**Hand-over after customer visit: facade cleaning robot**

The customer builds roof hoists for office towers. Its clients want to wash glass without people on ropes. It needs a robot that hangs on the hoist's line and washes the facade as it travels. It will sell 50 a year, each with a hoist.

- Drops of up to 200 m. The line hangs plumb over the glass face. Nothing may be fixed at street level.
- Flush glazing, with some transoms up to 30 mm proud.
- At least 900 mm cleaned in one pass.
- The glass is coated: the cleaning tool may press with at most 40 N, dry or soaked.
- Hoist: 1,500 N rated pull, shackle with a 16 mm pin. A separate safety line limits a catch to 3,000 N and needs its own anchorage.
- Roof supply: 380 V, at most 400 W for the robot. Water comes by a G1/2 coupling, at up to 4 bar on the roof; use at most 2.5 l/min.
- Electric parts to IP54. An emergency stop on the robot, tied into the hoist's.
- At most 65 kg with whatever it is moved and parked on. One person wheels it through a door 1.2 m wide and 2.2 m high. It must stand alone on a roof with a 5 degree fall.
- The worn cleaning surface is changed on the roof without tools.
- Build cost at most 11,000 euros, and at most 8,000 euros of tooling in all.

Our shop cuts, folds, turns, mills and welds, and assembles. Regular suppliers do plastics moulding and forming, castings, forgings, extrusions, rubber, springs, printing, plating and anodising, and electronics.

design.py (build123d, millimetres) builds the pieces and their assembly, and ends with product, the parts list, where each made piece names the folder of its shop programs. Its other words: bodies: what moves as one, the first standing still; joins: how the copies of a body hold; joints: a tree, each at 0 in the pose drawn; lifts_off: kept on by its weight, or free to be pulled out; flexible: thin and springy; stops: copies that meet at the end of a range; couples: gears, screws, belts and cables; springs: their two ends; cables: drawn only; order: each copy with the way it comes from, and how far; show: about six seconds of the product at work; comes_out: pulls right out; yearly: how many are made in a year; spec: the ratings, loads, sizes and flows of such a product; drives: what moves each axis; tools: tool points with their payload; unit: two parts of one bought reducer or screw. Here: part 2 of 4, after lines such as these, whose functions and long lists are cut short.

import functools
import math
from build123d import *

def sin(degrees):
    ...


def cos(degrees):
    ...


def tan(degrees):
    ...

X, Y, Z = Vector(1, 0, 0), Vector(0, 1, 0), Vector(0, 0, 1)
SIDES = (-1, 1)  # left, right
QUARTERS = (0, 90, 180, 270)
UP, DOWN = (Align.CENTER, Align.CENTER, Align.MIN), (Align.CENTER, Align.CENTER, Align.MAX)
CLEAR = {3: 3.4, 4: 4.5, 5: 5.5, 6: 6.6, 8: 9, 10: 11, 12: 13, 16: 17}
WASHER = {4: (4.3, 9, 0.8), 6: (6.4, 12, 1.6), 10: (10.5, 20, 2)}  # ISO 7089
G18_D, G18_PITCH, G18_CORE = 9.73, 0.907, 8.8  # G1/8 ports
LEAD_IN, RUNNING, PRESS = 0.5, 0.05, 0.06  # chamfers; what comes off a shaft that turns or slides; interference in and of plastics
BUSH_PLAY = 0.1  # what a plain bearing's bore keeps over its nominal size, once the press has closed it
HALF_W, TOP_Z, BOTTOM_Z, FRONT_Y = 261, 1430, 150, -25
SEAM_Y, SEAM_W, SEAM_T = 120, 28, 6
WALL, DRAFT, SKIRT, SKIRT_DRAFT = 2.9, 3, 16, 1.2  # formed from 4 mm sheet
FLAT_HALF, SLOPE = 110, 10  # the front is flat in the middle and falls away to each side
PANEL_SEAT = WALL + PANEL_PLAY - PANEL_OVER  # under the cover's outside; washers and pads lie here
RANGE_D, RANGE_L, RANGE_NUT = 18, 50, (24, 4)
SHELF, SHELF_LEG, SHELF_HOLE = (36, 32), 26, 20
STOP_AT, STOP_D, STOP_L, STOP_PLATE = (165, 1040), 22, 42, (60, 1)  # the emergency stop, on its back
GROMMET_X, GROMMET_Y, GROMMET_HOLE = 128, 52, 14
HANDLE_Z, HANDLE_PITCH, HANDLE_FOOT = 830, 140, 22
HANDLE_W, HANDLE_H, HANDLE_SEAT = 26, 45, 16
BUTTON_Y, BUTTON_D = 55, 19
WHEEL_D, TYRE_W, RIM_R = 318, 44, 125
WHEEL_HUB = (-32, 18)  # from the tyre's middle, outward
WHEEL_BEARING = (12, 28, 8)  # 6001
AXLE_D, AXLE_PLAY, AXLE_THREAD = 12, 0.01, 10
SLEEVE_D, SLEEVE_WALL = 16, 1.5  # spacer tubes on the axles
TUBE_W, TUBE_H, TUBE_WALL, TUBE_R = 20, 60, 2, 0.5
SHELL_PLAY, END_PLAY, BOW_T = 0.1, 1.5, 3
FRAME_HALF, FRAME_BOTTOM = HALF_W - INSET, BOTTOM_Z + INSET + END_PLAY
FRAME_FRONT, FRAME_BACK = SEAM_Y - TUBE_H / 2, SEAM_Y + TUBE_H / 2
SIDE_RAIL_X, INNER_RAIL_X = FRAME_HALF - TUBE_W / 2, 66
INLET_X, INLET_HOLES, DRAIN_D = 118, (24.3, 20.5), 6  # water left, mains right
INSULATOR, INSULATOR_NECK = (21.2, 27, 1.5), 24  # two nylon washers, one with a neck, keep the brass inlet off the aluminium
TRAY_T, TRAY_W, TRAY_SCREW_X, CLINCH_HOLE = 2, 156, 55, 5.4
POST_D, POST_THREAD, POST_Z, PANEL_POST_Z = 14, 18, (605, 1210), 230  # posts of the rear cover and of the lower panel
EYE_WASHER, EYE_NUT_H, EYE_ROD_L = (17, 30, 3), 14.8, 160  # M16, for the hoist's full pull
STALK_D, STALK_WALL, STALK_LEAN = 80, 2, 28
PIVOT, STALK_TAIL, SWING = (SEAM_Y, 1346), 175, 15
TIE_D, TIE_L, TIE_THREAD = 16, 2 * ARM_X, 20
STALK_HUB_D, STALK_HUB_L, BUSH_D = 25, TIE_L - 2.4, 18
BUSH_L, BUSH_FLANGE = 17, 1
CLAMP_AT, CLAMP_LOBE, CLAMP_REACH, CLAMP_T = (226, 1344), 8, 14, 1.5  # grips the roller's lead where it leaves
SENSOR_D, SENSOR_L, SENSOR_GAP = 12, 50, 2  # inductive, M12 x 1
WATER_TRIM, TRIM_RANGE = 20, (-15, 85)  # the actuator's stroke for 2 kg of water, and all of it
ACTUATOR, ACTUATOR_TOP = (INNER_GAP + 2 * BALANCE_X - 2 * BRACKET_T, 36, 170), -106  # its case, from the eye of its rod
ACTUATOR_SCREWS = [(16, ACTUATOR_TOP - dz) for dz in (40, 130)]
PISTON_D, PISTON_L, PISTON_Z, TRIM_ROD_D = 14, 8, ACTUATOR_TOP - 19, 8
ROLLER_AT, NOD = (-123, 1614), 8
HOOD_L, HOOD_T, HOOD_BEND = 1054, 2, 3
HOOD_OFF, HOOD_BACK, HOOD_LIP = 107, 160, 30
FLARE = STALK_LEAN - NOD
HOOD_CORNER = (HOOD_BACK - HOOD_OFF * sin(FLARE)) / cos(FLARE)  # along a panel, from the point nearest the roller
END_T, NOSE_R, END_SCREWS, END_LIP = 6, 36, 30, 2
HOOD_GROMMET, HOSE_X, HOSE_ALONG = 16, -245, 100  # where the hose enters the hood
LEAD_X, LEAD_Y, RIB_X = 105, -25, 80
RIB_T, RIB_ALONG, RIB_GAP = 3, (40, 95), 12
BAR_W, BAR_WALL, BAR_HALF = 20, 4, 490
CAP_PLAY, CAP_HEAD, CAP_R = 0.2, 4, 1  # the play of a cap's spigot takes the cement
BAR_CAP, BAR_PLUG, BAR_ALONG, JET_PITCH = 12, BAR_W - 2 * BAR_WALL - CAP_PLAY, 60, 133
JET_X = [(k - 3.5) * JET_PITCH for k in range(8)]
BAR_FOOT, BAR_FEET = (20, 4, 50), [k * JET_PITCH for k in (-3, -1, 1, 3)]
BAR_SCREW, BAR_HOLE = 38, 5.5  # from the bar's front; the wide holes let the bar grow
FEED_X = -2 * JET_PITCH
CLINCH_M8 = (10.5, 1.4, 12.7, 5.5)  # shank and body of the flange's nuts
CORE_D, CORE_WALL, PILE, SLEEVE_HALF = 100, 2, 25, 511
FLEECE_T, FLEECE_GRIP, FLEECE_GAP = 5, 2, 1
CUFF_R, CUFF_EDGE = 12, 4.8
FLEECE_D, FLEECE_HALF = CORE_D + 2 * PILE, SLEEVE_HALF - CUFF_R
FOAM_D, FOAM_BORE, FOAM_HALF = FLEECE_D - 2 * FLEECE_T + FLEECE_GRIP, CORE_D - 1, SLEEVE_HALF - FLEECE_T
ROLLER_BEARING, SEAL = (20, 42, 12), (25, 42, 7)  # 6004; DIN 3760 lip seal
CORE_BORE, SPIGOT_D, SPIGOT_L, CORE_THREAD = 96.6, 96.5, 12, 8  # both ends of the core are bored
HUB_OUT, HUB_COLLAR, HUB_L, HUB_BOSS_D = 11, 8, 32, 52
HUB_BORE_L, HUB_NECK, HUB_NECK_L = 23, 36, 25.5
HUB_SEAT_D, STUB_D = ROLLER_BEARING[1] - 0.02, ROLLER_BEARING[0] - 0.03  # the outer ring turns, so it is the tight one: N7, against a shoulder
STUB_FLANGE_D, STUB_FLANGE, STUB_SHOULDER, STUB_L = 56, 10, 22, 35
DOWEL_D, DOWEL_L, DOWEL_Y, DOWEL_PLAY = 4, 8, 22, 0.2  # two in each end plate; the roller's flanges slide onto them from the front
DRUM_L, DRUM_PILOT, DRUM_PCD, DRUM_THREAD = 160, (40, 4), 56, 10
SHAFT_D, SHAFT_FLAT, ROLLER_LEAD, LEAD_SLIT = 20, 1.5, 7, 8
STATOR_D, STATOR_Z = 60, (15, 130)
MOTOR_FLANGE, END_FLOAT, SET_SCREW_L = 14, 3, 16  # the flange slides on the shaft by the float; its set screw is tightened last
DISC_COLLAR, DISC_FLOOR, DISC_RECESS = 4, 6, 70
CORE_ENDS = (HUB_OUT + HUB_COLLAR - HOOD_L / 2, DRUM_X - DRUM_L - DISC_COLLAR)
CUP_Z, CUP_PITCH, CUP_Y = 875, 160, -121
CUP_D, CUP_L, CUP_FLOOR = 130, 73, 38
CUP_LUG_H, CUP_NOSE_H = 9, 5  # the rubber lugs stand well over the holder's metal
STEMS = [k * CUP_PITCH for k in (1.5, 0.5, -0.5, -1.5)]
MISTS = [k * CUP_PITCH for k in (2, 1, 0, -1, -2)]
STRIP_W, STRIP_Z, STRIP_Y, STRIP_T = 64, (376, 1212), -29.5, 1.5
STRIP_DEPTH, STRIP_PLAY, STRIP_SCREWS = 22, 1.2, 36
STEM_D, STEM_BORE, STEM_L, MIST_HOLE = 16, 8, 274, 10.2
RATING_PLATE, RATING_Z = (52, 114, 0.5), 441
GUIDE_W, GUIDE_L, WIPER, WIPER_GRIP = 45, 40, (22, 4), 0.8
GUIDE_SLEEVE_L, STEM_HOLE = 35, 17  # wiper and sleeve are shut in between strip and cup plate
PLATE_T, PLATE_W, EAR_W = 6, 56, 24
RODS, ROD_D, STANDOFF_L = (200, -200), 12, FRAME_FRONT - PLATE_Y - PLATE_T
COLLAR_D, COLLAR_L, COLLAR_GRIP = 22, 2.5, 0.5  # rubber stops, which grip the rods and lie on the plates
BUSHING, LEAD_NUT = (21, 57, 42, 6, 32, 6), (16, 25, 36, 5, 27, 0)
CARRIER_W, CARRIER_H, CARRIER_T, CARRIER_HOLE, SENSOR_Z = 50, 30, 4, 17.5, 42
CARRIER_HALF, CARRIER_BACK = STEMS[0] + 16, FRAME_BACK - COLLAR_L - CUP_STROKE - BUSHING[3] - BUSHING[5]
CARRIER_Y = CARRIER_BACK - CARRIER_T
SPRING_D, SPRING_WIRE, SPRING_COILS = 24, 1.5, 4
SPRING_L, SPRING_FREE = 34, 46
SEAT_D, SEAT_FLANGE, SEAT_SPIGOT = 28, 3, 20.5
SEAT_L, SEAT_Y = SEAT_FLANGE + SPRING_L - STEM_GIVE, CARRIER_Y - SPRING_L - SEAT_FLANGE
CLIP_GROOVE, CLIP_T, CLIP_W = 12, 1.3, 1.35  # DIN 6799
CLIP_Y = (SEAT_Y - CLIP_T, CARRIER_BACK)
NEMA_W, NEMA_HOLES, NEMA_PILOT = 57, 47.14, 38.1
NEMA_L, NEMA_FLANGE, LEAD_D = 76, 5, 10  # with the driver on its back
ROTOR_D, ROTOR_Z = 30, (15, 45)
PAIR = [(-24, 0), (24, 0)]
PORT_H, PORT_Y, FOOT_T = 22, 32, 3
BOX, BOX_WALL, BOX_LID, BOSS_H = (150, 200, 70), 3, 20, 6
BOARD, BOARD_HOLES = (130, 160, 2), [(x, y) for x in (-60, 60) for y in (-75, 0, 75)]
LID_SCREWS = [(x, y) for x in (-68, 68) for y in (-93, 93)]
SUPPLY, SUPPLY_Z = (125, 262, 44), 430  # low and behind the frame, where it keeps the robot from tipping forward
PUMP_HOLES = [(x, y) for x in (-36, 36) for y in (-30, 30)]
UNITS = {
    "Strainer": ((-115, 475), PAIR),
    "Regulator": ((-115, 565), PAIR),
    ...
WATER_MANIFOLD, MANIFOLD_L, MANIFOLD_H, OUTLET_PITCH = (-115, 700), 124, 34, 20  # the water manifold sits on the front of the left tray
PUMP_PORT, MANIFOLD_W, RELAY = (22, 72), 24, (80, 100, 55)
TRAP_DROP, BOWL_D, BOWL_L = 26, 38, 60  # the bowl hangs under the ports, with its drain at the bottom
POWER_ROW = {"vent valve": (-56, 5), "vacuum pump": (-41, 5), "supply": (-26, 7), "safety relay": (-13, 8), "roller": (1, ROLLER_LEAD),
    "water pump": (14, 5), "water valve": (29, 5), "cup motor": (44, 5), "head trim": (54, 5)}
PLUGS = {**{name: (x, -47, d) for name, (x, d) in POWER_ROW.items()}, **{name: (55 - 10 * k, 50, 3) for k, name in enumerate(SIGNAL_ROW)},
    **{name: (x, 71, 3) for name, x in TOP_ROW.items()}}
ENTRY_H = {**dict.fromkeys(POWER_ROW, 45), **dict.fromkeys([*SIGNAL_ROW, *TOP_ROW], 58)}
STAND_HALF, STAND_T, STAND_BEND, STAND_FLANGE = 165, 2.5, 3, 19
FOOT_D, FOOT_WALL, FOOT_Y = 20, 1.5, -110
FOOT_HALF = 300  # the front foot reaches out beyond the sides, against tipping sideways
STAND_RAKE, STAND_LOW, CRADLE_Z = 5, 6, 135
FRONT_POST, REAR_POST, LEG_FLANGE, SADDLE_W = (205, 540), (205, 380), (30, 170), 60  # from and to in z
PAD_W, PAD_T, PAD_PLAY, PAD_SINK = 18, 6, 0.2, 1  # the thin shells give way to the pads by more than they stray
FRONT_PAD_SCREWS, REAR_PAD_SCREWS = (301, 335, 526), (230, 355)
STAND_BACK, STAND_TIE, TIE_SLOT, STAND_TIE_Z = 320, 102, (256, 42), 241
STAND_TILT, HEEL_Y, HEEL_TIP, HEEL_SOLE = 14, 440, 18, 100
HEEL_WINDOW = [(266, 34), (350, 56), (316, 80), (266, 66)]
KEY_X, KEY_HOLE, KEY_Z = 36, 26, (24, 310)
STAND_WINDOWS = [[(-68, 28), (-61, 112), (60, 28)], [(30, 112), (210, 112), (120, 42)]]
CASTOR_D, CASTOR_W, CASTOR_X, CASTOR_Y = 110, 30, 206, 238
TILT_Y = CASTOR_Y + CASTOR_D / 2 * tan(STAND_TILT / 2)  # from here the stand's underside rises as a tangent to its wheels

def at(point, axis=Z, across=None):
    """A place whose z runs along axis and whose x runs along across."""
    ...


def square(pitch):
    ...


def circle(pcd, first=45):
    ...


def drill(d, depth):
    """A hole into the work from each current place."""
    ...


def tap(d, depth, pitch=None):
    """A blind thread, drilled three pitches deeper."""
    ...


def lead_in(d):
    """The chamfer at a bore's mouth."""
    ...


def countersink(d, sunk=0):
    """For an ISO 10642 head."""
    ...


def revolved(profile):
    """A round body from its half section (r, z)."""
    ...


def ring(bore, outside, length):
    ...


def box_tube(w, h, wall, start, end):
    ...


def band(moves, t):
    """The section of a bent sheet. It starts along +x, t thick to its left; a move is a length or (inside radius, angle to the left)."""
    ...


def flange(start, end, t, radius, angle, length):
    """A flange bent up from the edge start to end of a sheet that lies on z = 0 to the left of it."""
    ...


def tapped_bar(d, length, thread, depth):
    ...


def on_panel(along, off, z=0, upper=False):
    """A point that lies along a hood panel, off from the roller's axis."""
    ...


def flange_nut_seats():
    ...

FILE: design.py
def bar_screw_seats():
    return [at(on_panel(BAR_ALONG - BAR_W / 2 + BAR_SCREW, HOOD_OFF, x, upper=True), on_panel(0, 1, upper=True)) for x in BAR_FEET]


def make_hood():
    bend = 90 - FLARE
    setback = (HOOD_BEND + HOOD_T) * tan(bend / 2)
    panel, back = HOOD_CORNER - HOOD_LIP - setback, 2 * (on_panel(HOOD_CORNER, HOOD_OFF, upper=True).Y - setback)
    with BuildPart() as p:
        with BuildSketch(Plane(on_panel(HOOD_LIP, HOOD_OFF), on_panel(1, 0), Z)):
            add(band([panel, (HOOD_BEND, bend), back, (HOOD_BEND, bend), panel], HOOD_T))
        extrude(amount=HOOD_L / 2, both=True)
        with Locations(*flange_nut_seats()):
            drill(CLINCH_M8[0], HOOD_T)
        with Locations(at(on_panel(HOSE_ALONG, HOOD_OFF, HOSE_X), on_panel(0, 1)), at((HOOD_BACK, LEAD_Y, LEAD_X), X)):
            drill(HOOD_GROMMET, HOOD_T)
        with Locations(*bar_screw_seats()):
            drill(CLEAR[4], HOOD_T)
    return p.part


def make_sensor_bracket():
    """Its leg is welded to the back of the hood"""
    length, wide = SHELF
    with BuildPart() as p:
        with BuildSketch() as s:
            Rectangle(length, wide, align=(Align.MIN, Align.CENTER))
            fillet(s.vertices().group_by(Axis.X)[-1], 8)
            with Locations((SHELF_HOLE, 0)):
                Circle(RANGE_D / 2 + 0.2, mode=Mode.SUBTRACT)
        extrude(amount=HOOD_T)
        add(flange((0, wide / 2), (0, -wide / 2), HOOD_T, HOOD_BEND, 90, SHELF_LEG))
    return p.part


def make_hood_rib():
    """Two of them keep the hood's shape over the stalk."""
    inside = HOOD_OFF - HOOD_T
    corner = HOOD_CORNER - HOOD_T * tan(45 - FLARE / 2)
    edge = [on_panel(along, inside, upper=upper) for along, upper in ((RIB_ALONG[0], False), (corner, False), (corner, True), (RIB_ALONG[1], True))]
    with BuildPart() as p:
        with BuildSketch() as s:
            Polygon((0, 0), *[(spot.X, spot.Y) for spot in edge], align=None)
            fillet(s.vertices().group_by(Axis.X)[-1], 2 * HOOD_BEND)
            Circle(CORE_D / 2 + PILE + RIB_GAP, mode=Mode.SUBTRACT)
        extrude(amount=RIB_T)
    return p.part


def dowel_seats():
    """On an end plate's inner face."""
    return [at((0, s * DOWEL_Y, 0), -Z) for s in SIDES]


def make_end_plate():
    lip = on_panel(HOOD_LIP, HOOD_OFF + END_LIP, upper=True)
    corner = on_panel(HOOD_CORNER + END_LIP * tan(45 - FLARE / 2), HOOD_OFF + END_LIP, upper=True)
    lip -= on_panel(4, 0, upper=True)
    touch = math.degrees(math.atan2(lip.Y, lip.X) + math.acos(NOSE_R / lip.length))
    nose = Vector(NOSE_R * cos(touch), NOSE_R * sin(touch))
    with BuildPart() as p:
        with BuildSketch() as s:
            with BuildLine():
                Polyline(nose, lip, corner, (corner.X, -corner.Y), (lip.X, -lip.Y), (nose.X, -nose.Y))
                ThreePointArc((nose.X, -nose.Y), (-NOSE_R, 0), nose)
            make_face()
            fillet(s.vertices().filter_by(lambda v: v.X > 0), 6)
        extrude(amount=END_T)
        with Locations(*[(x, y, END_T) for x, y in square(END_SCREWS)]):
            drill(CLEAR[5], END_T)
            countersink(5)
        with Locations(*dowel_seats()):
            drill(DOWEL_D + 0.1, DOWEL_L / 2)
    return p.part


def spray_ports():
    """The jets look along -x, the feed along +x."""
    return [at((-BAR_W / 2, 0, z), -X) for z in JET_X] + [at((BAR_W / 2, 0, FEED_X), X)]


def make_spray_bar():
    with BuildPart() as p:
        add(box_tube(BAR_W, BAR_W, BAR_WALL, -BAR_HALF, BAR_HALF))
        with Locations(*spray_ports()):
            drill(G18_D, BAR_WALL)
    return p.part


def cap_spigot():
    with BuildSketch() as s:
        RectangleRounded(BAR_PLUG, BAR_PLUG, CAP_R)
    return s.sketch


def make_bar_cap():
    """Cemented into the bar up to its head; the bar is tried under pressure before it goes into the hood."""
    with BuildPart() as p:
        extrude(cap_spigot(), BAR_CAP)
        chamfer(p.edges().group_by(Axis.Z)[0], LEAD_IN)
        with BuildSketch(Plane.XY.offset(BAR_CAP)):
            Rectangle(BAR_W, BAR_W)
        extrude(amount=CAP_HEAD)
    return p.part


FOOT_SEAT = at((0, BAR_FOOT[1] / 2, BAR_SCREW), Y)


def make_bar_foot():
    """Cemented across the bar."""
    with BuildPart() as p:
        with BuildSketch():
            Rectangle(*BAR_FOOT[:2])
        extrude(amount=BAR_FOOT[2])
        with Locations(FOOT_SEAT):
            drill(BAR_HOLE, BAR_FOOT[1])
    return p.part


def radial(radius, z, angle):
    return at((radius * cos(angle), radius * sin(angle), z), (cos(angle), sin(angle), 0))


def core_screws():
    return [radial(CORE_D / 2, end - s * SPIGOT_L / 2, a) for s, end in zip(SIDES, CORE_ENDS) for a in QUARTERS]


def core_drains():
    """What water gets into the core is thrown out here."""
    return [radial(CORE_D / 2, end - s * 3 * SPIGOT_L, a) for s, end in zip(SIDES, CORE_ENDS) for a in QUARTERS[::2]]


def make_core():
    with BuildPart() as p:
        with Locations((0, 0, CORE_ENDS[0])):
            add(ring(CORE_D - 2 * CORE_WALL, CORE_D, CORE_ENDS[1] - CORE_ENDS[0]))
        with Locations(*[at((0, 0, end), Z * s) for s, end in zip(SIDES, CORE_ENDS)]):
            drill(CORE_BORE, SPIGOT_L + 2)
            lead_in(CORE_BORE)
        for places, d in ((core_screws(), CLEAR[4]), (core_drains(), DRAIN_D)):
            with Locations(*places):
                drill(d, 2 * CORE_WALL)
    return p.part


def make_padding():
    """It stays on the core when the fleece is changed. The wash water soaks through it to the core and the motor."""
    with BuildPart() as p:
        with Locations((0, 0, -FOAM_HALF)):
            add(ring(FOAM_BORE, FOAM_D, 2 * FOAM_HALF))
    return p.part


def wrap(outside, t, start, angle):
    """A sheet that lies round the roller, from that angle on."""
    with BuildPart() as p:
        with BuildSketch(Plane.XZ.rotated((0, 0, start))):
            with Locations((outside / 2 - t / 2, 0)):
                Rectangle(t, 2 * FLEECE_HALF)
        revolve(axis=Axis.Z, revolution_arc=angle)
    return p.part


def make_fleece():
    """It is peeled off with the roller in its place."""
    return wrap(FLEECE_D, FLEECE_T, 0, 360 - FLEECE_GAP)


def make_fleece_cuff():
    """It covers an end of the padding, and stays on it."""
    with BuildPart() as p:
        with BuildSketch(Plane((FLEECE_D / 2, 0, 0), Z, -Y)):
            add(band([(CUFF_R - FLEECE_T, 90), PILE - CUFF_R], FLEECE_T))
        revolve(axis=Axis.Z)
        fillet(p.edges().filter_by(GeomType.CIRCLE).filter_by(lambda edge: math.isclose(edge.radius, CORE_D / 2)).sort_by(Axis.Z)[0], CUFF_EDGE)
    return p.part


def spigot(collar):
    """Half section of a collar and the spigot that enters the core."""
    r, c = SPIGOT_D / 2, LEAD_IN
    return [(CORE_D / 2 - c, 0), (CORE_D / 2, c), (CORE_D / 2, collar), (r, collar), (r, collar + SPIGOT_L - c), (r - c, collar + SPIGOT_L)]


def spigot_screws(collar):
    return [radial(SPIGOT_D / 2, collar + SPIGOT_L / 2, a) for a in QUARTERS]


def make_roller_hub():
    """Its outer face lies on z = 0. It is closed behind the bearing."""
    seat, boss, c = HUB_SEAT_D / 2, HUB_BOSS_D / 2, LEAD_IN
    with BuildPart() as p:
        add(revolved([(seat + c, 0), *spigot(HUB_COLLAR), (boss, HUB_COLLAR + SPIGOT_L), (boss, HUB_L - c), (boss - c, HUB_L), (0, HUB_L),
            (0, HUB_NECK_L), (HUB_NECK / 2, HUB_NECK_L), (HUB_NECK / 2, HUB_BORE_L), (seat, HUB_BORE_L), (seat, c)]))
        with Locations(*spigot_screws(HUB_COLLAR)):
            tap(4, CORE_THREAD)
    return p.part


def dowel_slots():
    """In a flange's face, open toward the back of the hood."""
    with BuildSketch() as s:
        for side in SIDES:
            SlotCenterPoint((STUB_FLANGE_D / 4, side * DOWEL_Y), (0, side * DOWEL_Y), DOWEL_D + DOWEL_PLAY)
    return s.sketch


SLOT_DEPTH = DOWEL_L / 2 + 0.5


def make_stub_axle():
    """Its flange lies on z = 0."""
    f, seal, seat, c = STUB_FLANGE_D / 2, SEAL[0] / 2, STUB_D / 2, LEAD_IN
    with BuildPart() as p:
        add(revolved([(0, 0), (f - c, 0), (f, c), (f, STUB_FLANGE - c), (f - c, STUB_FLANGE), (seal, STUB_FLANGE), (seal, STUB_SHOULDER - c),
            (seal - c, STUB_SHOULDER), (seat, STUB_SHOULDER), (seat, STUB_L - c), (seat - c, STUB_L), (0, STUB_L)]))
        with Locations(*[(x, y, STUB_FLANGE) for x, y in square(END_SCREWS)]):
            drill(5, STUB_FLANGE)
        extrude(dowel_slots(), SLOT_DEPTH, mode=Mode.SUBTRACT)
    return p.part


SET_SEAT = radial(STUB_FLANGE_D / 2, MOTOR_FLANGE / 2, 180)


def make_motor_flange():
    """Its face lies on z = 0. It holds the drum motor's shaft by a set screw on the flat; the lead leaves by the slit."""
    f, bore, c = STUB_FLANGE_D / 2, SHAFT_D / 2, LEAD_IN
    with BuildPart() as p:
        add(revolved([(bore, 0), (f - c, 0), (f, c), (f, MOTOR_FLANGE - c), (f - c, MOTOR_FLANGE), (bore + c, MOTOR_FLANGE), (bore, MOTOR_FLANGE - c)]))
        with Locations(*[(x, y, MOTOR_FLANGE) for x, y in square(END_SCREWS)]):
            drill(5, MOTOR_FLANGE)
        Box(f + 1, LEAD_SLIT, MOTOR_FLANGE, align=(Align.MIN, Align.CENTER, Align.MIN), mode=Mode.SUBTRACT)
        extrude(dowel_slots(), SLOT_DEPTH, mode=Mode.SUBTRACT)
        with Locations(SET_SEAT):
            drill(6, f - bore + 2)
    return p.part


def make_drive_disc():
    """Its face on z = 0 is screwed to the drum motor, on its pilot; the core sits on its spigot."""
    bore, recess, c = DRUM_PILOT[0] / 2, DISC_RECESS / 2, LEAD_IN
    with BuildPart() as p:
        add(revolved([(bore + c, 0), *spigot(DISC_COLLAR), (recess, DISC_COLLAR + SPIGOT_L), (recess, DISC_FLOOR), (bore, DISC_FLOOR), (bore, c)]))
        with Locations(*[(x, y, DISC_FLOOR) for x, y in circle(DRUM_PCD)]):
            drill(CLEAR[5], DISC_FLOOR)
        with Locations(*spigot_screws(DISC_COLLAR)):
            tap(4, CORE_THREAD)
    return p.part


# ---------------------------------------------------------------- cup unit; plates are seen from behind, about the middle of the cups


def guide_screws():
    return [(x, y + dz) for dz in STEMS for x, y in square(STRIP_SCREWS)]


def make_strip():
    bend = 2 * STRIP_T
    x, y0, y1 = STRIP_W / 2 - bend, STRIP_Z[0] - CUP_Z + bend, STRIP_Z[1] - CUP_Z - bend
    corners = [(-x, y0), (x, y0), (x, y1), (-x, y1)]
    with BuildPart() as p:
        with BuildSketch():
            Polygon(*corners, align=None)
            with Locations(*corners):
                Circle(STRIP_T, mode=Mode.SUBTRACT)  # bend reliefs
            for spots, d in (([(0, dz) for dz in STEMS], STEM_D + 2), ([(0, dz) for dz in MISTS], MIST_HOLE), (guide_screws(), CLEAR[4])):
                with Locations(*spots):
                    Circle(d / 2, mode=Mode.SUBTRACT)
        extrude(amount=STRIP_T)
        for a, b in zip(corners, corners[1:] + corners[:1]):
            relief = (Vector(*b) - Vector(*a)).normalized() * STRIP_T
            add(flange(Vector(*a) + relief, Vector(*b) - relief, STRIP_T, STRIP_T, 90, STRIP_DEPTH - bend))
    return p.part


def make_guide_block():
    """Its front lies on z = 0"""
    with BuildPart() as p:
        with BuildSketch():
            Rectangle(GUIDE_W, GUIDE_W)
            Circle(BUSH_D / 2, mode=Mode.SUBTRACT)
            with Locations(*square(STRIP_SCREWS)):
                Circle(CLEAR[4] / 2, mode=Mode.SUBTRACT)
        extrude(amount=-GUIDE_L)
        drill(*WIPER)
        lead_in(WIPER[0])
        with Locations(at((0, 0, -GUIDE_L), -Z)):
            lead_in(BUSH_D)
    return p.part


def ladder_plate(length):
    """A spine with two pairs of ears for the inner rails, the guide rods' seats and a thread for an end switch."""
    with BuildSketch() as s:
        Rectangle(PLATE_W, length)
        with Locations(*[(0, dz) for dz in RODS]):
            Rectangle(2 * INNER_RAIL_X + TUBE_W, EAR_W)
        fillet(s.vertices(), 5)
        for spots, d in (([(side * INNER_RAIL_X, dz) for side in SIDES for dz in RODS], CLEAR[6]), ([(0, dz) for dz in RODS], ROD_D),
                ([(0, SENSOR_Z)], SENSOR_D)):
            with Locations(*spots):
                Circle(d / 2, mode=Mode.SUBTRACT)
    return s.sketch


def rod_lead_ins():
    with Locations(*[at((0, dz, PLATE_T * (s > 0)), Z * s) for dz in RODS for s in SIDES]):
        lead_in(ROD_D)


def make_cup_plate():
    with BuildPart() as p:
        with BuildSketch():
            add(ladder_plate(2 * STEMS[0] + PLATE_W))
            with Locations(*[(0, dz) for dz in STEMS]):
                Circle(STEM_HOLE / 2, mode=Mode.SUBTRACT)
            with Locations(*guide_screws()):
                Circle(4 / 2, mode=Mode.SUBTRACT)
        extrude(amount=PLATE_T)
        rod_lead_ins()
    return p.part


def make_rear_plate():
    with BuildPart() as p:
        with BuildSketch():
            add(ladder_plate(2 * RODS[0] + EAR_W))
            RectangleRounded(NEMA_W + 5, NEMA_W + 5, 3)
            with Locations(*[(0, dz) for dz in STEMS[1:3]]):
                Circle(SEAT_D / 2, mode=Mode.SUBTRACT)
            Circle(NEMA_PILOT / 2 + 0.1, mode=Mode.SUBTRACT)
            with Locations(*square(NEMA_HOLES)):
                Circle(4 / 2, mode=Mode.SUBTRACT)
        extrude(amount=PLATE_T)
        rod_lead_ins()
    return p.part


CARRIER_SEATS = [(dz, CARRIER_HOLE) for dz in STEMS] + [(dz, BUSHING[0] + 0.2) for dz in RODS] + [(0, LEAD_NUT[0] + 0.2)]


def carrier_screws():
    return [(x, y + dz) for dz in RODS for x, y in circle(BUSHING[4])] + circle(LEAD_NUT[4])


def make_carrier():
    """Its back lies on z = 0."""
    with BuildPart() as p:
        with BuildSketch(Plane.XZ):
            Rectangle(CARRIER_W, CARRIER_H, align=(Align.CENTER, Align.MAX))
            with Locations((0, -CARRIER_T)):
                Rectangle(CARRIER_W - 2 * CARRIER_T, CARRIER_H, align=(Align.CENTER, Align.MAX), mode=Mode.SUBTRACT)
        extrude(amount=CARRIER_HALF, both=True)
        for y, d in CARRIER_SEATS:
            with Locations((0, y, 0)):
                drill(d, CARRIER_T)
                lead_in(d)
        with Locations(*carrier_screws()):
            drill(CLINCH_HOLE, CARRIER_T)
    return p.part


def make_standoff():
    return tapped_bar(POST_D, STANDOFF_L, 6, POST_THREAD)


STEM_GROOVES = [CLIP_Y[0] - CUP_Y - (CLIP_W - CLIP_T), CLIP_Y[1] - CUP_Y]
PORT_DEPTH = 10


def make_stem():
    with BuildPart() as p:
        add(ring(STEM_BORE, STEM_D - RUNNING, STEM_L))
        chamfer(p.edges().filter_by(GeomType.CIRCLE).sort_by(SortBy.RADIUS)[-2:], LEAD_IN)
        with Locations(*[(0, 0, z) for z in STEM_GROOVES]):
            add(ring(CLIP_GROOVE, STEM_D + 1, CLIP_W), mode=Mode.SUBTRACT)
        with Locations(at((0, 0, STEM_L)), at((0, 0, 0), -Z)):
            drill(G18_D, PORT_DEPTH)
            drill(G18_CORE, PORT_DEPTH + 3)
    return p.part


SEAT_BORE = STEM_D + 0.3


def make_spring_seat():
    r, s = SEAT_D / 2, SEAT_SPIGOT / 2
    return revolved([(SEAT_BORE / 2, 0), (r, 0), (r, SEAT_FLANGE), (s, SEAT_FLANGE), (s, SEAT_L - LEAD_IN), (s - LEAD_IN, SEAT_L),
        (SEAT_BORE / 2, SEAT_L)])


def make_stem_spring():
    return ring(SPRING_D - 2 * SPRING_WIRE, SPRING_D, SPRING_L)


def make_control_board():
    with BuildPart() as p:
        with BuildSketch():
            Rectangle(*BOARD[:2])
            with Locations(*BOARD_HOLES):
                Circle(3.2 / 2, mode=Mode.SUBTRACT)
        extrude(amount=BOARD[2])
    return p.part


# ---------------------------------------------------------------- stand, welded from stainless sheet

# The pad flanges lie along the shell's sloping faces: where their bend starts, and the middle of a pad on them.
BEND_X, OUTER_BEND = STAND_HALF - STAND_T - STAND_BEND, STAND_BEND + STAND_T
POST_Y = FRONT_Y + (BEND_X - FLAT_HALF) * tan(SLOPE) - (PAD_PLAY + PAD_T + OUTER_BEND) / cos(SLOPE)
REAR_POST_Y = 2 * SEAM_Y - POST_Y - PANEL_SEAT


def pad_seat(z, rear=False):
    """On the right post's flange, toward the shell; in x, y and z of the robot."""
    normal, inward = Vector(-sin(SLOPE), cos(SLOPE), 0), Vector(-cos(SLOPE), -sin(SLOPE), 0)
    point = Vector(BEND_X, POST_Y, z) + normal * OUTER_BEND + inward * (STAND_FLANGE - PAD_W / 2)
    return (Vector(point.X, REAR_POST_Y + POST_Y - point.Y, z), Vector(normal.X, -normal.Y, 0)) if rear else (point, normal)


def pad_holes(way):
    """In the left (1) or right (-1) side's own coordinates."""
    seats = [pad_seat(z) for z in FRONT_PAD_SCREWS] + [pad_seat(z, True) for z in REAR_PAD_SCREWS]
    return [at((point.Y, point.Z, way * (STAND_HALF - point.X)), (normal.Y, 0, -way * normal.X)) for point, normal in seats]


def rake(z):
    """The stand's front edge."""
    return FOOT_Y + z * tan(STAND_RAKE), z


def underside(y):
    """Behind the wheels; it lies on the floor when the stand is tilted back."""
    return y, (y - TILT_Y) * tan(STAND_TILT)


KEEL = (TILT_Y + STAND_LOW / tan(STAND_TILT), STAND_LOW)


def stand_bores():
    """For the second tube and the axle."""
    with BuildSketch() as s:
        for spot, d in (((SEAM_Y, KEY_Z[0]), FOOT_D), ((CASTOR_Y, CASTOR_D / 2), AXLE_D)):
            with Locations(spot):
                Circle(d / 2 + 0.1)
    return s.sketch


def make_left_stand_side():
    """Drawn in y and z of the robot; the flanges stand inward."""
    rear_y, saddle_z, chin = REAR_POST_Y, FRAME_BOTTOM - SEAM_T - OUTER_BEND, 45
    saddle = [(SEAM_Y + SADDLE_W / 2, saddle_z), (SEAM_Y - SADDLE_W / 2, saddle_z)]
    top, rear_top = rake(FRONT_POST[1]), (rear_y + 25, REAR_POST[1])
    heel = [KEEL, underside(STAND_BACK)]
    with BuildPart() as p:
        with BuildSketch() as s:
            Polygon(rake(STAND_LOW), *heel, (STAND_BACK, REAR_POST[0]), rear_top, (rear_y, REAR_POST[1]), (rear_y, REAR_POST[0]),
                (rear_y + 4, REAR_POST[0]), (rear_y + 4, CRADLE_Z + chin), (rear_y - chin, CRADLE_Z),
                    (saddle[0][0], CRADLE_Z), *saddle, (saddle[1][0], CRADLE_Z), (POST_Y + chin, CRADLE_Z), (POST_Y - 4, CRADLE_Z + chin),
                        (POST_Y - 4, FRONT_POST[0]), (POST_Y, FRONT_POST[0]), (POST_Y, FRONT_POST[1]), top, align=None)
            fillet([v for v in s.vertices() if any((Vector(v) - Vector(*c)).length < 0.1 for c in (top, rear_top, *heel))], 15)
            for corners in STAND_WINDOWS:
                with BuildSketch(mode=Mode.SUBTRACT) as window:
                    Polygon(*corners, align=None)
                    fillet(window.vertices(), 6)
            with Locations((FOOT_Y, FOOT_D / 2)):
                Circle(FOOT_D / 2, mode=Mode.SUBTRACT)
            add(stand_bores(), mode=Mode.SUBTRACT)
        extrude(amount=STAND_T)
        add(flange((POST_Y, FRONT_POST[0]), (POST_Y, FRONT_POST[1]), STAND_T, STAND_BEND, 90 + SLOPE, STAND_FLANGE))
        add(flange((rear_y, REAR_POST[1]), (rear_y, REAR_POST[0]), STAND_T, STAND_BEND, 90 + SLOPE, STAND_FLANGE))
        add(flange(rake(LEG_FLANGE[1]), rake(LEG_FLANGE[0]), STAND_T, STAND_BEND, 90, STAND_FLANGE))
        add(flange(*saddle, STAND_T, STAND_BEND, 90, STAND_FLANGE + 5))
        with Locations(*pad_holes(1)):
            drill(CLEAR[4], STAND_T)
    return p.part


def make_right_stand_side():
    with BuildPart() as p:
        add(mirror(make_left_stand_side(), Plane.XY, mode=Mode.PRIVATE))
    return p.part


def make_heel():
    """It sits on the second tube and the axle, bears under the rear tie, and lands on a folded sole. Drawn in y and z of the robot"""
    front, top, rise = SEAM_Y - FOOT_D, REAR_POST[0] - STAND_TIE, OUTER_BEND / cos(STAND_TILT)
    sole = [(y, z + rise) for y, z in (underside(HEEL_Y - HEEL_SOLE), underside(HEEL_Y))]
    keel, tip = (KEEL[0] - rise / tan(STAND_TILT), STAND_LOW), (HEEL_Y, sole[1][1] + HEEL_TIP)
    with BuildPart() as p:
        with BuildSketch() as s:
            Polygon((front, STAND_LOW), keel, sole[1], tip, (STAND_BACK + 10, top), (STAND_BACK - 10, top), (front, 2 * KEY_Z[0] - STAND_LOW - 4),
                align=None)
            fillet(s.vertices().filter_by(lambda v: v.X < SEAM_Y or (Vector(v) - Vector(*tip)).length < 0.1), 10)
            with BuildSketch(mode=Mode.SUBTRACT) as window:
                Polygon(*HEEL_WINDOW, align=None)
                fillet(window.vertices(), 4)
            add(stand_bores(), mode=Mode.SUBTRACT)
        extrude(amount=STAND_T)
        add(flange(*sole, STAND_T, STAND_BEND, 90, STAND_FLANGE))
    return p.part


def make_stand_tie():
    with BuildPart() as p:
        with BuildSketch():
            Rectangle(2 * (STAND_HALF - STAND_T), STAND_TIE)
            RectangleRounded(*TIE_SLOT, 10, mode=Mode.SUBTRACT)
        extrude(amount=STAND_T)
    return p.part


def make_front_foot():
    return ring(FOOT_D - 2 * FOOT_WALL, FOOT_D, 2 * FOOT_HALF)


def make_foot_tube():
    return ring(FOOT_D - 2 * FOOT_WALL, FOOT_D, 2 * STAND_HALF)


def make_key_post():
    """Its foot is notched to sit on the second tube."""
    with BuildPart() as p:
        with Locations((0, 0, FOOT_D / 4)):
            add(ring(SLEEVE_D - 2 * SLEEVE_WALL, SLEEVE_D, KEY_Z[1] - KEY_Z[0] - FOOT_D / 4))
        Cylinder(FOOT_D / 2, 2 * SLEEVE_D, rotation=(0, 90, 0), mode=Mode.SUBTRACT)
    return p.part


def pad(post, screws):
    with BuildPart() as p:
        with BuildSketch():
            RectangleRounded(PAD_W, post[1] - post[0], 3, align=(Align.CENTER, Align.MIN))
        extrude(amount=PAD_T)
        with Locations(*[(0, z - post[0], PAD_T) for z in screws]):
            drill(CLEAR[4], PAD_T)
            countersink(4, PAD_SINK)
    return p.part


def make_front_pad():
    return pad(FRONT_POST, FRONT_PAD_SCREWS)


def make_rear_pad():
    return pad(REAR_POST, REAR_PAD_SCREWS)


# ---------------------------------------------------------------- standard parts

HEADS = {  # head diameter, height, key
    "ISO4762": {3: (5.5, 3, 2.5), 4: (7, 4, 3), 5: (8.5, 5, 4), 6: (10, 6, 5), 8: (13, 8, 6)},
    "ISO7380": {4: (7.6, 2.2, 2.5), 6: (10.5, 3.3, 4)},
    "ISO10642": {4: (8.96, 2.48, 2.5), 5: (11.2, 3.1, 3)},
    "TAPPING": {4.2: (8, 3.5, 2.5)},
    "ISO4026": {6: (6, 0, 3)},
}
NUTS = {"ISO4032 M16": (16, 24, EYE_NUT_H, 0), "ISO4035 M12x1": (12, 18, 6, 0), "ISO4035 M20x1.5": (20, 30, 10, 0), "ISO10511 M4": (4, 7, 3.2, 1.8),
    "ISO7040 M6": (6, 10, 5.2, 1.8), "ISO7040 M8": (8, 13, 6.8, 2.4), "ISO4035 M16x1.5": (16, 24, 8, 0), "ISO7040 M10": (10, 16, 8.4, 3),
    "ISO7040 M16": (16, 24, 14.8, 4.8)}


def hexagon(flats, height, z=0, mode=Mode.ADD):
    with BuildSketch(Plane.XY.offset(z)) as s:
        RegularPolygon(flats / 2, 6, major_radius=False)
    extrude(s.sketch, height, mode=mode)

def screw(kind, d, length):
    wide, high, key = HEADS[kind][d]
    r, shank = wide / 2, [(0, -length), (0.4 * d, -length), (d / 2, 0.1 * d - length)]
    heads = {"ISO4762": [(r, 0), (r, 0.9 * high), (0.9 * r, high)], "ISO7380": [(r, 0), (r, 0.15 * high), (0.8 * r, 0.65 * high), (0.45 * r, high)],
        "TAPPING": [(r, 0), (r, 0.55 * high), (0.68 * r, high)]}
    with BuildPart() as p:
        if kind in heads:
            add(revolved([*shank, (d / 2, 0), *heads[kind], (0, high)]))
        else:
            add(revolved([*shank, *([(d / 2, -high)] if kind == "ISO10642" else []), (r if kind == "ISO10642" else d / 2, 0), (0, 0)]))
        hexagon(key, -0.6 * key, high * (kind in heads), Mode.SUBTRACT)
    return p.part


def standard(name):
    """A screw, nut or washer by its standard's name."""
    kind, size = name.split()
    if name in NUTS:
        d, flats, high, collar = NUTS[name]
        with BuildPart() as p:
            hexagon(flats, high)
            Cylinder(0.46 * flats, high + collar, align=UP)
            Cylinder(d / 2, high + collar, align=UP, mode=Mode.SUBTRACT)
        return p.part
    if kind == "ISO7089":
        return ring(*WASHER[int(size[1:])])
    if kind == "ROD":
        return Cylinder(8, EYE_ROD_L, align=DOWN)
    if kind == "ISO2338":
        return Cylinder(DOWEL_D / 2, DOWEL_L, align=UP)
    if kind == "CLINCH":
        return revolved([(2, -0.9), (CLINCH_HOLE / 2, -0.9), (CLINCH_HOLE / 2, 0), (3.95, 0), (3.95, 2), (2, 2)])
    return screw(kind, *map(float, size.lstrip("M").split("x")))


def flange_nut():
    shank, depth, body, high = CLINCH_M8
    return revolved([(4, -depth), (shank / 2, -depth), (shank / 2, 0), (body / 2, 0), (body / 2, high), (4, high)])


def e_clip():
    with BuildPart() as p:
        add(ring(CLIP_GROOVE, 23, CLIP_T))
        Box(12, 10.2, 4, align=(Align.MIN, Align.CENTER, Align.CENTER), mode=Mode.SUBTRACT)
    return p.part


def bearing_ring(size, outer):
    bore, outside, wide = size
    race = bore + 0.32 * (outside - bore)
    lip, land, r = race / 2 + 0.3, outside / 2 - 2, outside / 2
    return revolved([(lip, 0.4), (land, 0.4), (land, 0), (r, 0), (r, wide), (land, wide), (land, wide - 0.4),
        (lip, wide - 0.4)]) if outer else ring(bore, race, wide)


# ---------------------------------------------------------------- bought units


def wheel_rim():
    """Three spokes between oval windows."""
    inner, outer = WHEEL_HUB
    seat, wide = (WHEEL_BEARING[1] - PRESS) / 2, WHEEL_BEARING[2]
    with BuildPart() as p:
        add(revolved([(12, inner + wide), (seat, inner + wide), (seat, inner), (19, inner), (26, -16), (60, -8), (117, -4), (RIM_R - 4, -19),
            (RIM_R, -19), (RIM_R, 19), (RIM_R - 4, 19), (117, 10), (26, outer + 3), (24, outer + 8), (20, outer + 8), (19, outer), (seat, outer),
            (seat, outer - wide), (12, outer - wide)]))
        with BuildSketch():
            with PolarLocations(95, 3):
                Ellipse(58, 68)
            Circle(116, mode=Mode.INTERSECT)
        extrude(amount=TYRE_W, both=True, mode=Mode.SUBTRACT)
    return p.part


def tyre():
    r, h = WHEEL_D / 2, TYRE_W / 2
    with BuildPart() as p:
        with BuildSketch(Plane.XZ):
            with BuildLine():
                Line((RIM_R, -19), (RIM_R, 19))
                for s in SIDES:
                    ThreePointArc((RIM_R, s * 19), (r - h, s * h), (r - h + h * cos(60), s * h * sin(60)))
                ThreePointArc((r - h + h * cos(60), -h * sin(60)), (r, 0), (r - h + h * cos(60), h * sin(60)))
            make_face()
            with Locations(*[(r - h + h * cos(a), h * sin(a)) for a in (-36, -12, 12, 36)]):
                Circle(1, mode=Mode.SUBTRACT)  # tread grooves
        revolve(axis=Axis.Z)
    return p.part


def castor_hub():
    h, r = CASTOR_W / 2, CASTOR_D / 2 - 12
    return revolved([(6.1, -h), (13, -h), (15, -6), (r - 5, -6), (r - 4, 2 - h), (r, 2 - h), (r, h - 2), (r - 4, h - 2), (r - 5, 6), (15, 6),
        (13, h), (6.1, h)])


def castor_tyre():
    with BuildPart() as p:
        with Locations((0, 0, 2 - CASTOR_W / 2)):
            add(ring(CASTOR_D - 24, CASTOR_D, CASTOR_W - 4))
        fillet(p.edges().filter_by(GeomType.CIRCLE).sort_by(SortBy.RADIUS)[-2:], 8)
    return p.part


def handle():
    out, inside = (HANDLE_PITCH + HANDLE_FOOT) / 2, (HANDLE_PITCH - HANDLE_FOOT) / 2
    half = [(inside - 5, HANDLE_H - 10), (inside, HANDLE_H - 20), (inside, 0), (out, 0), (out, HANDLE_SEAT), (out - 14, HANDLE_H)]
    with BuildPart() as p:
        with BuildSketch(Plane.XZ) as s:
            Polygon(*half, *[(-x, z) for x, z in reversed(half)], align=None)
            fillet(s.vertices().filter_by(lambda v: v.Y > 1), 5)
        extrude(amount=HANDLE_W / 2, both=True)
        fillet(p.edges().filter_by(lambda e: abs(e.center().Y) > 1 and e.bounding_box().size.Y < 1 and e.center().Z > 1), 3)
        with Locations(*[(s * HANDLE_PITCH / 2, 0, HANDLE_H) for s in SIDES]):
            drill(11, HANDLE_H - HANDLE_SEAT)
            drill(CLEAR[6], HANDLE_H)
    return p.part


def button():
    r = BUTTON_D / 2
    return revolved([(0, -36), (6, -36), (6, -26), (r, -26), (r, 0), (11, 0), (11, 0.8), (9.5, 2), (7.5, 2), (7.5, 1), (7, 1), (7, 1.8), (0, 1.8)])


def stop_button():
    r = STOP_D / 2
    return revolved([(0, -STOP_L), (r, -STOP_L), (r, 0), (15, 0), (15, 7), (10, 9), (10, 17), (20, 19), (20, 25), (14, 29), (0, 30)])


def range_sensor():
    """It looks along +z."""
    r = RANGE_D / 2
    return revolved([(0, -RANGE_L), (5, -RANGE_L), (5, 8 - RANGE_L), (r, 8 - RANGE_L), (r, 0), (11, 0), (11, 2), (10, 3), (0, 3)])


def rating_plate():
    with BuildPart() as p:
        with BuildSketch():
            RectangleRounded(*RATING_PLATE[:2], 3)
        extrude(amount=RATING_PLATE[2])
    return p.part


def back_nut(d, flats, high):
    with BuildPart() as p:
        hexagon(flats, high)
        Hole(d / 2)
    return p.part


def top_grommet(bore):
    r = GROMMET_HOLE / 2
    through = [(bore / 2, 12), (bore / 2, -WALL - 4)]
    return revolved([(r - 1, -WALL - 4), (r + 0.8, -WALL - 0.4), (r, -WALL - 0.4), (r, 0), (10, 0), (10, 4), (8, 9), (6, 12), *through])


def grommet(hole, bore, sheet):
    r, inner = hole / 2, bore / 2
    return revolved([(inner, -sheet - 2), (r - 1, -sheet - 2), (r + 0.8, -sheet), (r, -sheet), (r, 0), (r + 3, 0), (r + 2, 2), (inner, 2)])


def cup():
    r = CUP_D / 2
    outside = [(35, 12), (39, 20), (r + 2, 49), (r - 15, 60), (r - 4, CUP_L - 2)]
    inside = [(r - 6, CUP_L), (r - 20, 60), (r - 4, 48), (r - 17, CUP_FLOOR)]
    with BuildPart() as p:
        with BuildSketch(Plane.XZ) as s:
            Polygon((12, 12), *outside, *inside, (12, CUP_FLOOR), align=None)
            fillet(s.vertices().filter_by(lambda v: v.X > 35 and v.Y < 65), 3)
        revolve(axis=Axis.Z)
        with BuildSketch(Plane.XY.offset(CUP_FLOOR)) as lugs:  # they bear on the wall when the bellows fold; the air passes between them
            Circle(40)
            Circle(20, mode=Mode.SUBTRACT)
            for turn in (45, -45):
                Rectangle(CUP_D, 14, rotation=turn, mode=Mode.SUBTRACT)
            fillet(lugs.vertices(), 4)
        extrude(amount=CUP_LUG_H)
    return p.part


def cup_holder():
    with BuildPart() as p:
        add(revolved([(0, -8), (G18_D / 2, -8), (G18_D / 2, 0), (31, 0), (35, 4), (35, 12), (12, 12), (12, CUP_FLOOR), (18, CUP_FLOOR),
            (18, CUP_FLOOR + 2), (0, CUP_FLOOR + 2)]))
        hexagon(13, CUP_NOSE_H - 2, CUP_FLOOR + 2)
        Hole(2.5)
    return p.part


def hex_fitting(flats, high, profile):
    with BuildPart() as p:
        hexagon(flats, high)
        drill_d = 2 * min(r for r, _ in profile)
        Cylinder(drill_d / 2, high, align=UP, mode=Mode.SUBTRACT)
        add(revolved(profile))
    return p.part


def mist_body():
    return hex_fitting(19, 6, [(1.5, -9), (5, -9), (5, 0), (7, 0), (7, 9), (1.5, 9)])


def mist_tip():
    return revolved([(0.5, 9), (5, 9), (5, 17), (4, 19), (0.5, 19)])


def jet():
    return hex_fitting(16, 8, [(1.5, -6), (G18_D / 2, -6), (G18_D / 2, 0), (7, 0), (7, 14), (3.5, 14), (1.5, 10)])


ELBOW_ARM = 22


def elbow(rise, hose, male=True):
    """A swivel push-in elbow; its hose leaves along x, rise above the seat."""
    with BuildPart() as p:
        hexagon(14, 6)
        Cylinder(6.5, rise + 7, align=UP)
        if male:
            Cylinder(G18_D / 2, 6, align=DOWN)
        with Locations(at((ELBOW_ARM, 0, rise), X)):
            Cylinder(5.6, ELBOW_ARM, align=DOWN)
            drill(hose, 10)
            drill(4, ELBOW_ARM)
        with Locations((0, 0, rise + 2.5)):
            drill(5, rise + 8.5)
        if not male:
            Cylinder(5, 10, align=UP, mode=Mode.SUBTRACT)
    return p.part


def flanged(size, bore, holes=CLEAR[4]):
    """A linear bushing or lead screw nut; its flange stands on z = 0, its body reaches down."""
    body, length, wide, thick, pcd, pilot = size
    with BuildPart() as p:
        with Locations((0, 0, thick + pilot - length)):
            add(ring(bore, body, length))
        add(ring(bore, wide, thick))
        with Locations(*[(x, y, thick) for x, y in circle(pcd)]):
            drill(holes, thick)
    return p.part


def collar():
    return ring(ROD_D - COLLAR_GRIP, COLLAR_D, COLLAR_L)


BUSH_BORE = BUSH_PLAY + PRESS  # over the nominal size, before it is pressed in


def pivot_bush():
    r, seat, end = (TIE_D + BUSH_BORE) / 2, (BUSH_D + PRESS) / 2, BUSH_FLANGE - BUSH_L
    return revolved([(r, end), (seat, end), (seat, 0), (12, 0), (12, BUSH_FLANGE), (r, BUSH_FLANGE)])


def actuator_screws():
    return [at((-ACTUATOR[0] / 2, y, z), -X) for y, z in ACTUATOR_SCREWS]


def trim_actuator():
    """The motor lies beside the rod; the eye of the rod is the origin."""
    w, d, l = ACTUATOR
    with BuildPart() as p:
        with BuildSketch(Plane.XY.offset(ACTUATOR_TOP)):
            with Locations((0, (d - w) / 2)):
                RectangleRounded(w, d, 3)
        extrude(amount=-l)
        with Locations((0, 0, PISTON_Z - TRIM_RANGE[0])):
            drill(PISTON_D + 0.1, TRIM_RANGE[1] - TRIM_RANGE[0] + PISTON_L)
        with Locations((0, 0, ACTUATOR_TOP)):
            drill(TRIM_ROD_D + 0.1, ACTUATOR_TOP - PISTON_Z)
        with Locations(*actuator_screws()):
            drill(4, 8)
    return p.part


def trim_rod():
    r, nut = TRIM_ROD_D / 2, PISTON_D / 2
    with BuildPart() as p:
        add(revolved([(0, PISTON_Z - PISTON_L), (nut, PISTON_Z - PISTON_L), (nut, PISTON_Z), (r, PISTON_Z), (r, 6), (0, 6)]))
        Cylinder(2, TRIM_ROD_D + 1, rotation=(90, 0, 0), mode=Mode.SUBTRACT)
    return p.part


def cup_motor():
    with BuildPart() as p:
        with BuildSketch():
            RectangleRounded(NEMA_W, NEMA_W, 4)
        extrude(amount=NEMA_L)
        Cylinder(NEMA_PILOT / 2, 1.6, align=DOWN)
        with Locations(*[(x, y, NEMA_L) for x, y in square(NEMA_HOLES)]):
            Box(11, 11, NEMA_L - NEMA_FLANGE, align=DOWN, mode=Mode.SUBTRACT)
            drill(5, NEMA_L)
        with Locations((0, 0, ROTOR_Z[1] + 0.1)):
            drill(LEAD_D + 0.1, NEMA_L)
            drill(ROTOR_D + 0.2, ROTOR_Z[1] - ROTOR_Z[0] + 0.2)
    return p.part


def lead_screw():
    """The motor's rotor and shaft, without its thread"""
    tip, r = CARRIER_Y - LEAD_NUT[1] - FRAME_BACK - PLATE_T, LEAD_D / 2
    return revolved([(0, tip), (r - 1, tip), (r, tip + 1), (r, ROTOR_Z[0]), *[(ROTOR_D / 2, z) for z in ROTOR_Z], (0, ROTOR_Z[1])])


def sensor():
    return revolved([(0, 0), (SENSOR_D / 2, 0), (SENSOR_D / 2, SENSOR_L), (0, SENSOR_L)])


def drum_screws():
    return [(x, y, DRUM_L) for x, y in circle(DRUM_PCD)]


def roller_motor():
    """The drum, which turns; its outer face lies on z = 0."""
    r, pilot, bore, room, c = CORE_D / 2, (DRUM_PILOT[0] - RUNNING) / 2, SHAFT_D / 2 + 0.02, STATOR_D / 2 + 0.1, LEAD_IN
    with BuildPart() as p:
        add(revolved([(bore, 0), (r - c, 0), (r, c), (r, DRUM_L - c), (r - c, DRUM_L), (pilot, DRUM_L), (pilot, DRUM_L + DRUM_PILOT[1]),
            (0, DRUM_L + DRUM_PILOT[1]), (0, STATOR_Z[1] + 0.1), (room, STATOR_Z[1] + 0.1), (room, STATOR_Z[0] - 0.1), (bore, STATOR_Z[0] - 0.1)]))
        with Locations(*drum_screws()):
            drill(5, DRUM_THREAD)
    return p.part


def roller_shaft():
    """It stands still, with the motor on it; its lead leaves at the side, opposite the flat."""
    r, end = (SHAFT_D - 0.03) / 2, 1 - MOTOR_FLANGE - END_FLOAT
    with BuildPart() as p:
        add(revolved([(0, end), (r - LEAD_IN, end), (r, end + LEAD_IN), (r, STATOR_Z[0]), *[(STATOR_D / 2, z) for z in STATOR_Z], (0, STATOR_Z[1])]))
        with Locations((-SHAFT_D / 2, 0, end)):
            Box(2 * SHAFT_FLAT, SHAFT_D, MOTOR_FLANGE, align=UP, mode=Mode.SUBTRACT)
    return p.part


def foot(holes, margin=6):
    """The base plate of a unit on a tray."""
    with BuildSketch() as s:
        RectangleRounded(2 * (holes[-1][0] + margin), max(2 * (holes[-1][1] + margin), 24), 4)
        with Locations(*holes):
            Circle(CLEAR[4] / 2, mode=Mode.SUBTRACT)
    extrude(s.sketch, FOOT_T)


def port(place, hose, length=10):
    with Locations(place):
        Cylinder(7, length, align=DOWN)
        drill(hose, 8)


def in_line(hose, top_d, top_h):
    """A strainer, regulator or valve with a push-in port at each end; on top stands its bowl, bonnet or coil."""
    with BuildPart() as p:
        foot(PAIR)
        Box(32, 2 * PORT_Y - 20, MANIFOLD_H, align=UP)
        with Locations((0, 0, MANIFOLD_H)):
            Cylinder(top_d / 2, top_h, align=UP)
        fillet(p.edges().sort_by(Axis.Z)[-1], 5)
        for s in SIDES:
            port(at((0, s * PORT_Y, PORT_H), Y * s), hose)
        with Locations(at((0, PORT_Y, PORT_H), Y)):
            drill(4, 2 * PORT_Y)
    return p.part


def trap():
    """Its head lies under its foot, with a port at each side; the bowl hangs plumb."""
    with BuildPart() as p:
        foot(PAIR)
        with Locations((0, -TRAP_DROP / 2 - 1, 0)):
            Box(32, TRAP_DROP, FOOT_T, align=UP)
        with Locations((0, -TRAP_DROP, 0)):
            Box(2 * PORT_Y - 20, 28, 2 * PORT_H, align=UP)
        with Locations(at((0, -TRAP_DROP - 14, PORT_H), -Y)):
            Cylinder(BOWL_D / 2, BOWL_L, align=UP)
        fillet(p.edges().sort_by(Axis.Y)[0], 10)
        for s in SIDES:
            port(at((s * PORT_Y, -TRAP_DROP, PORT_H), X * s), 6)
        port(TRAP_DRAIN, 6)
        with Locations(at((PORT_Y, -TRAP_DROP, PORT_H), X)):
            drill(4, 2 * PORT_Y)
    return p.part


TRAP_DRAIN = at((0, -TRAP_DROP - 24 - BOWL_L, PORT_H), -Y)
COIL_H, PUMP_H = 38, 64


def pump(hose, motor_d, motor_l):
    """A diaphragm pump: the head with both ports, and the motor under it."""
    with BuildPart() as p:
        foot(PUMP_HOLES)
        with BuildSketch(Plane.XZ.offset(10 - PUMP_PORT[1])):
            RectangleRounded(62, PUMP_H, 12, align=(Align.CENTER, Align.MIN))
        extrude(amount=62)
        with Locations(at((0, 0, PUMP_H / 2), Y)):
            Cylinder(motor_d / 2, motor_l, align=DOWN)
        for s in SIDES:
            port(at((s * PUMP_PORT[0], PUMP_PORT[1], PORT_H), Y), hose)
    return p.part


def outlets(count):
    return [((count - 1) / 2 - k) * OUTLET_PITCH for k in range(count)]


SWITCH_PORT = at((0, MANIFOLD_L / 2, PORT_H), Y)
GAUGE_PORTS = [at((MANIFOLD_W / 2, y, PORT_H), X, Z) for y in outlets(5)]  # four lie between a cup and its throttle; the last takes the relief valve


def manifold(hoses, feed, gauges):
    """Outlets on top, the main port at -y, G1/8 ports for switches."""
    with BuildPart() as p:
        foot(PAIR)
        Box(MANIFOLD_W, MANIFOLD_L, MANIFOLD_H, align=UP)
        for y, hose in zip(outlets(len(hoses)), hoses):
            port(at((0, y, MANIFOLD_H + 10)), hose)
            with Locations((0, y, MANIFOLD_H + 10)):
                drill(4, MANIFOLD_H + 10 - PORT_H)
        port(at((0, -MANIFOLD_L / 2 - 10, PORT_H), -Y), feed)
        with Locations(at((0, -MANIFOLD_L / 2 - 10, PORT_H), -Y)):
            drill(5, MANIFOLD_L + 4)
        with Locations(*gauges):
            drill(G18_D, 10)
    return p.part


SWITCH_L = 40


def pressure_switch(flats):
    r = flats / 2 - 1
    return hex_fitting(flats, 8, [(1, -7), (G18_D / 2, -7), (G18_D / 2, 0), (r, 0), (r, SWITCH_L - 6), (5, SWITCH_L), (1, SWITCH_L)])


def relief_valve():
    """Air enters by the silencer at its tip."""
    return hex_fitting(14, 8, [(2.5, -7), (G18_D / 2, -7), (G18_D / 2, 0), (6.5, 0), (6.5, 22), (5, 22), (5, 30), (2.5, 30)])


def safety_relay():
    with BuildPart() as p:
        foot(UNITS["Safety relay"][1])
        with BuildSketch():
            RectangleRounded(*RELAY[:2], 6)
        extrude(amount=RELAY[2])
    return p.part


def power_supply():
    with BuildPart() as p:
        foot(UNITS["Power supply"][1])
        Box(*SUPPLY, align=UP)
        chamfer(p.edges().filter_by(Axis.Y).group_by(Axis.Z)[-1], 6)
    return p.part


ENTRY_WINDOW = (122, 28, 51)  # wide, high, and its middle above the tray


def control_box():
    w, l, h = BOX
    with BuildPart() as p:
        foot(UNITS["Control box"][1])
        with BuildSketch():
            RectangleRounded(w, l, 6)
        extrude(amount=h)
        with BuildSketch(Plane.XY.offset(BOX_WALL)):
            RectangleRounded(w - 2 * BOX_WALL, l - 2 * BOX_WALL, 3)
            with Locations(*LID_SCREWS):
                Circle(6, mode=Mode.SUBTRACT)
        extrude(amount=h, mode=Mode.SUBTRACT)
        with Locations(*[(x, y, BOX_WALL + BOSS_H) for x, y in BOARD_HOLES]):
            Cylinder(3.5, BOSS_H, align=DOWN)
            drill(3, BOSS_H + 1)
        with Locations(*[(x, y, h) for x, y in LID_SCREWS]):
            drill(4, 12)
        with Locations((0, -l / 2, ENTRY_WINDOW[2])):
            Box(ENTRY_WINDOW[0], 2 * BOX_WALL + 2, ENTRY_WINDOW[1], mode=Mode.SUBTRACT)
    return p.part


def box_lid():
    w, l, _ = BOX
    with BuildPart() as p:
        with BuildSketch():
            RectangleRounded(w, l, 6)
        extrude(amount=BOX_LID)
        with BuildSketch():
            RectangleRounded(w - 2 * BOX_WALL, l - 2 * BOX_WALL, 3)
            with Locations(*LID_SCREWS):
                Circle(6, mode=Mode.SUBTRACT)
        extrude(amount=BOX_LID - BOX_WALL, mode=Mode.SUBTRACT)
        with Locations(*[(x, y, BOX_LID) for x, y in LID_SCREWS]):
            drill(CLEAR[4], BOX_LID)
    return p.part


def cable_entry():
    """A plate that seals and grips each cable; the plugs pass the box's window, and the cables are laid into its slits. In the box's coordinates."""
    w, h, middle = ENTRY_WINDOW
    with BuildPart() as p:
        with Locations(at((0, -BOX[1] / 2, middle), -Y, X)):
            Box(w + 6, h + 6, 4, align=UP)
            Box(w, h, BOX_WALL, align=DOWN)
        with Locations(at((0, BOX_WALL - BOX[1] / 2, middle), -Y, X)):
            Box(w + 1.6, h + 1.6, 1.5, align=DOWN)  # the lip that snaps behind the wall
        for name, (x, _, d) in PLUGS.items():
            with Locations(at((x, -BOX[1] / 2 - 4, ENTRY_H[name]), -Y)):
                drill(d + 0.2, 6 + BOX_WALL)
            with Locations((x, -BOX[1] / 2, ENTRY_H[name])):
                Box(0.1, 12, h, align=DOWN if name in POWER_ROW else UP, mode=Mode.SUBTRACT)
    return p.part


INLET_IN, INLET_OUT = 26, 24


def inlet(shank, bore):
    """A bulkhead; its mouth points along +z."""
    r = shank / 2
    return revolved([(0, -INLET_IN), (r, -INLET_IN), (r, 0), (r + 2.5, 0), (r + 2.5, 6), (r, 6), (r, INLET_OUT), (bore / 2, INLET_OUT),
        (bore / 2, 4), (0, 4)])


def inlet_bush():
    """Its neck stands in the bottom bow."""
    (bore, outside, t), neck = INSULATOR, INSULATOR_NECK / 2
    return revolved([(bore / 2, 0.5 - BOW_T), (neck, 0.5 - BOW_T), (neck, 0), (outside / 2, 0), (outside / 2, t), (bore / 2, t)])


CONNECTOR_OUT, CONNECTOR_IN = 30, 32


def hood_connector():
    """Drawn with both its plugs in."""
    r = HOOD_GROMMET / 2
    return revolved([(0, -CONNECTOR_IN), (5, -CONNECTOR_IN), (7, 6 - CONNECTOR_IN), (7, -13), (r, -13), (r, 0), (11, 0), (11, 3), (7, 3),
        (7, CONNECTOR_OUT - 6), (5, CONNECTOR_OUT), (0, CONNECTOR_OUT)])


def cable_clamp():
    """Its foot lies on z = 0, its loop toward +x."""
    loop = ROLLER_LEAD / 2 + CLAMP_T
    with BuildPart() as p:
        with BuildSketch(Plane.XZ):
            with Locations((-6, 0)):
                Rectangle(CLAMP_REACH + 6, CLAMP_T, align=Align.MIN)
            with Locations((CLAMP_REACH, loop)):
                Circle(loop + 0.5)
                Circle(ROLLER_LEAD / 2, mode=Mode.SUBTRACT)
        extrude(amount=5, both=True)
        Hole(CLEAR[4] / 2)
    return p.part


def relief_eye():
    with BuildPart() as p:
        add(revolved([(0, -13), (4, -13), (4, 0), (10, 0), (10, 3), (5, 6), (0, 6)]))
        with Locations(at((0, 0, 18), Y)):
            Torus(14, 3.9)
    return p.part


def earth_lug():
    with BuildPart() as p:
        add(ring(CLEAR[4], 9, 1))
        with Locations((0, -10, 0)):
            Box(5, 13, 1, align=UP)
        with Locations((0, -14, 0)):
            Box(5, 8, 5, align=UP)
    return p.part


# ---------------------------------------------------------------- where each copy stands

HEAD = at((0, *ROLLER_AT), X, (0, cos(NOD), sin(NOD)))
STALK_WAY, HOOD_WAY = Vector(0, -sin(STALK_LEAN), cos(STALK_LEAN)), Vector(0, -cos(NOD), -sin(NOD))
STALK = at((0, *PIVOT), STALK_WAY, X)
ENDS = [HEAD * at((0, 0, side * HOOD_L / 2), Z * -side, X) for side in SIDES]  # on each end plate, looking in
BAR = HEAD * at(on_panel(BAR_ALONG, HOOD_OFF - HOOD_T - BAR_FOOT[1] - BAR_W / 2, upper=True), Z, on_panel(1, 0, upper=True))
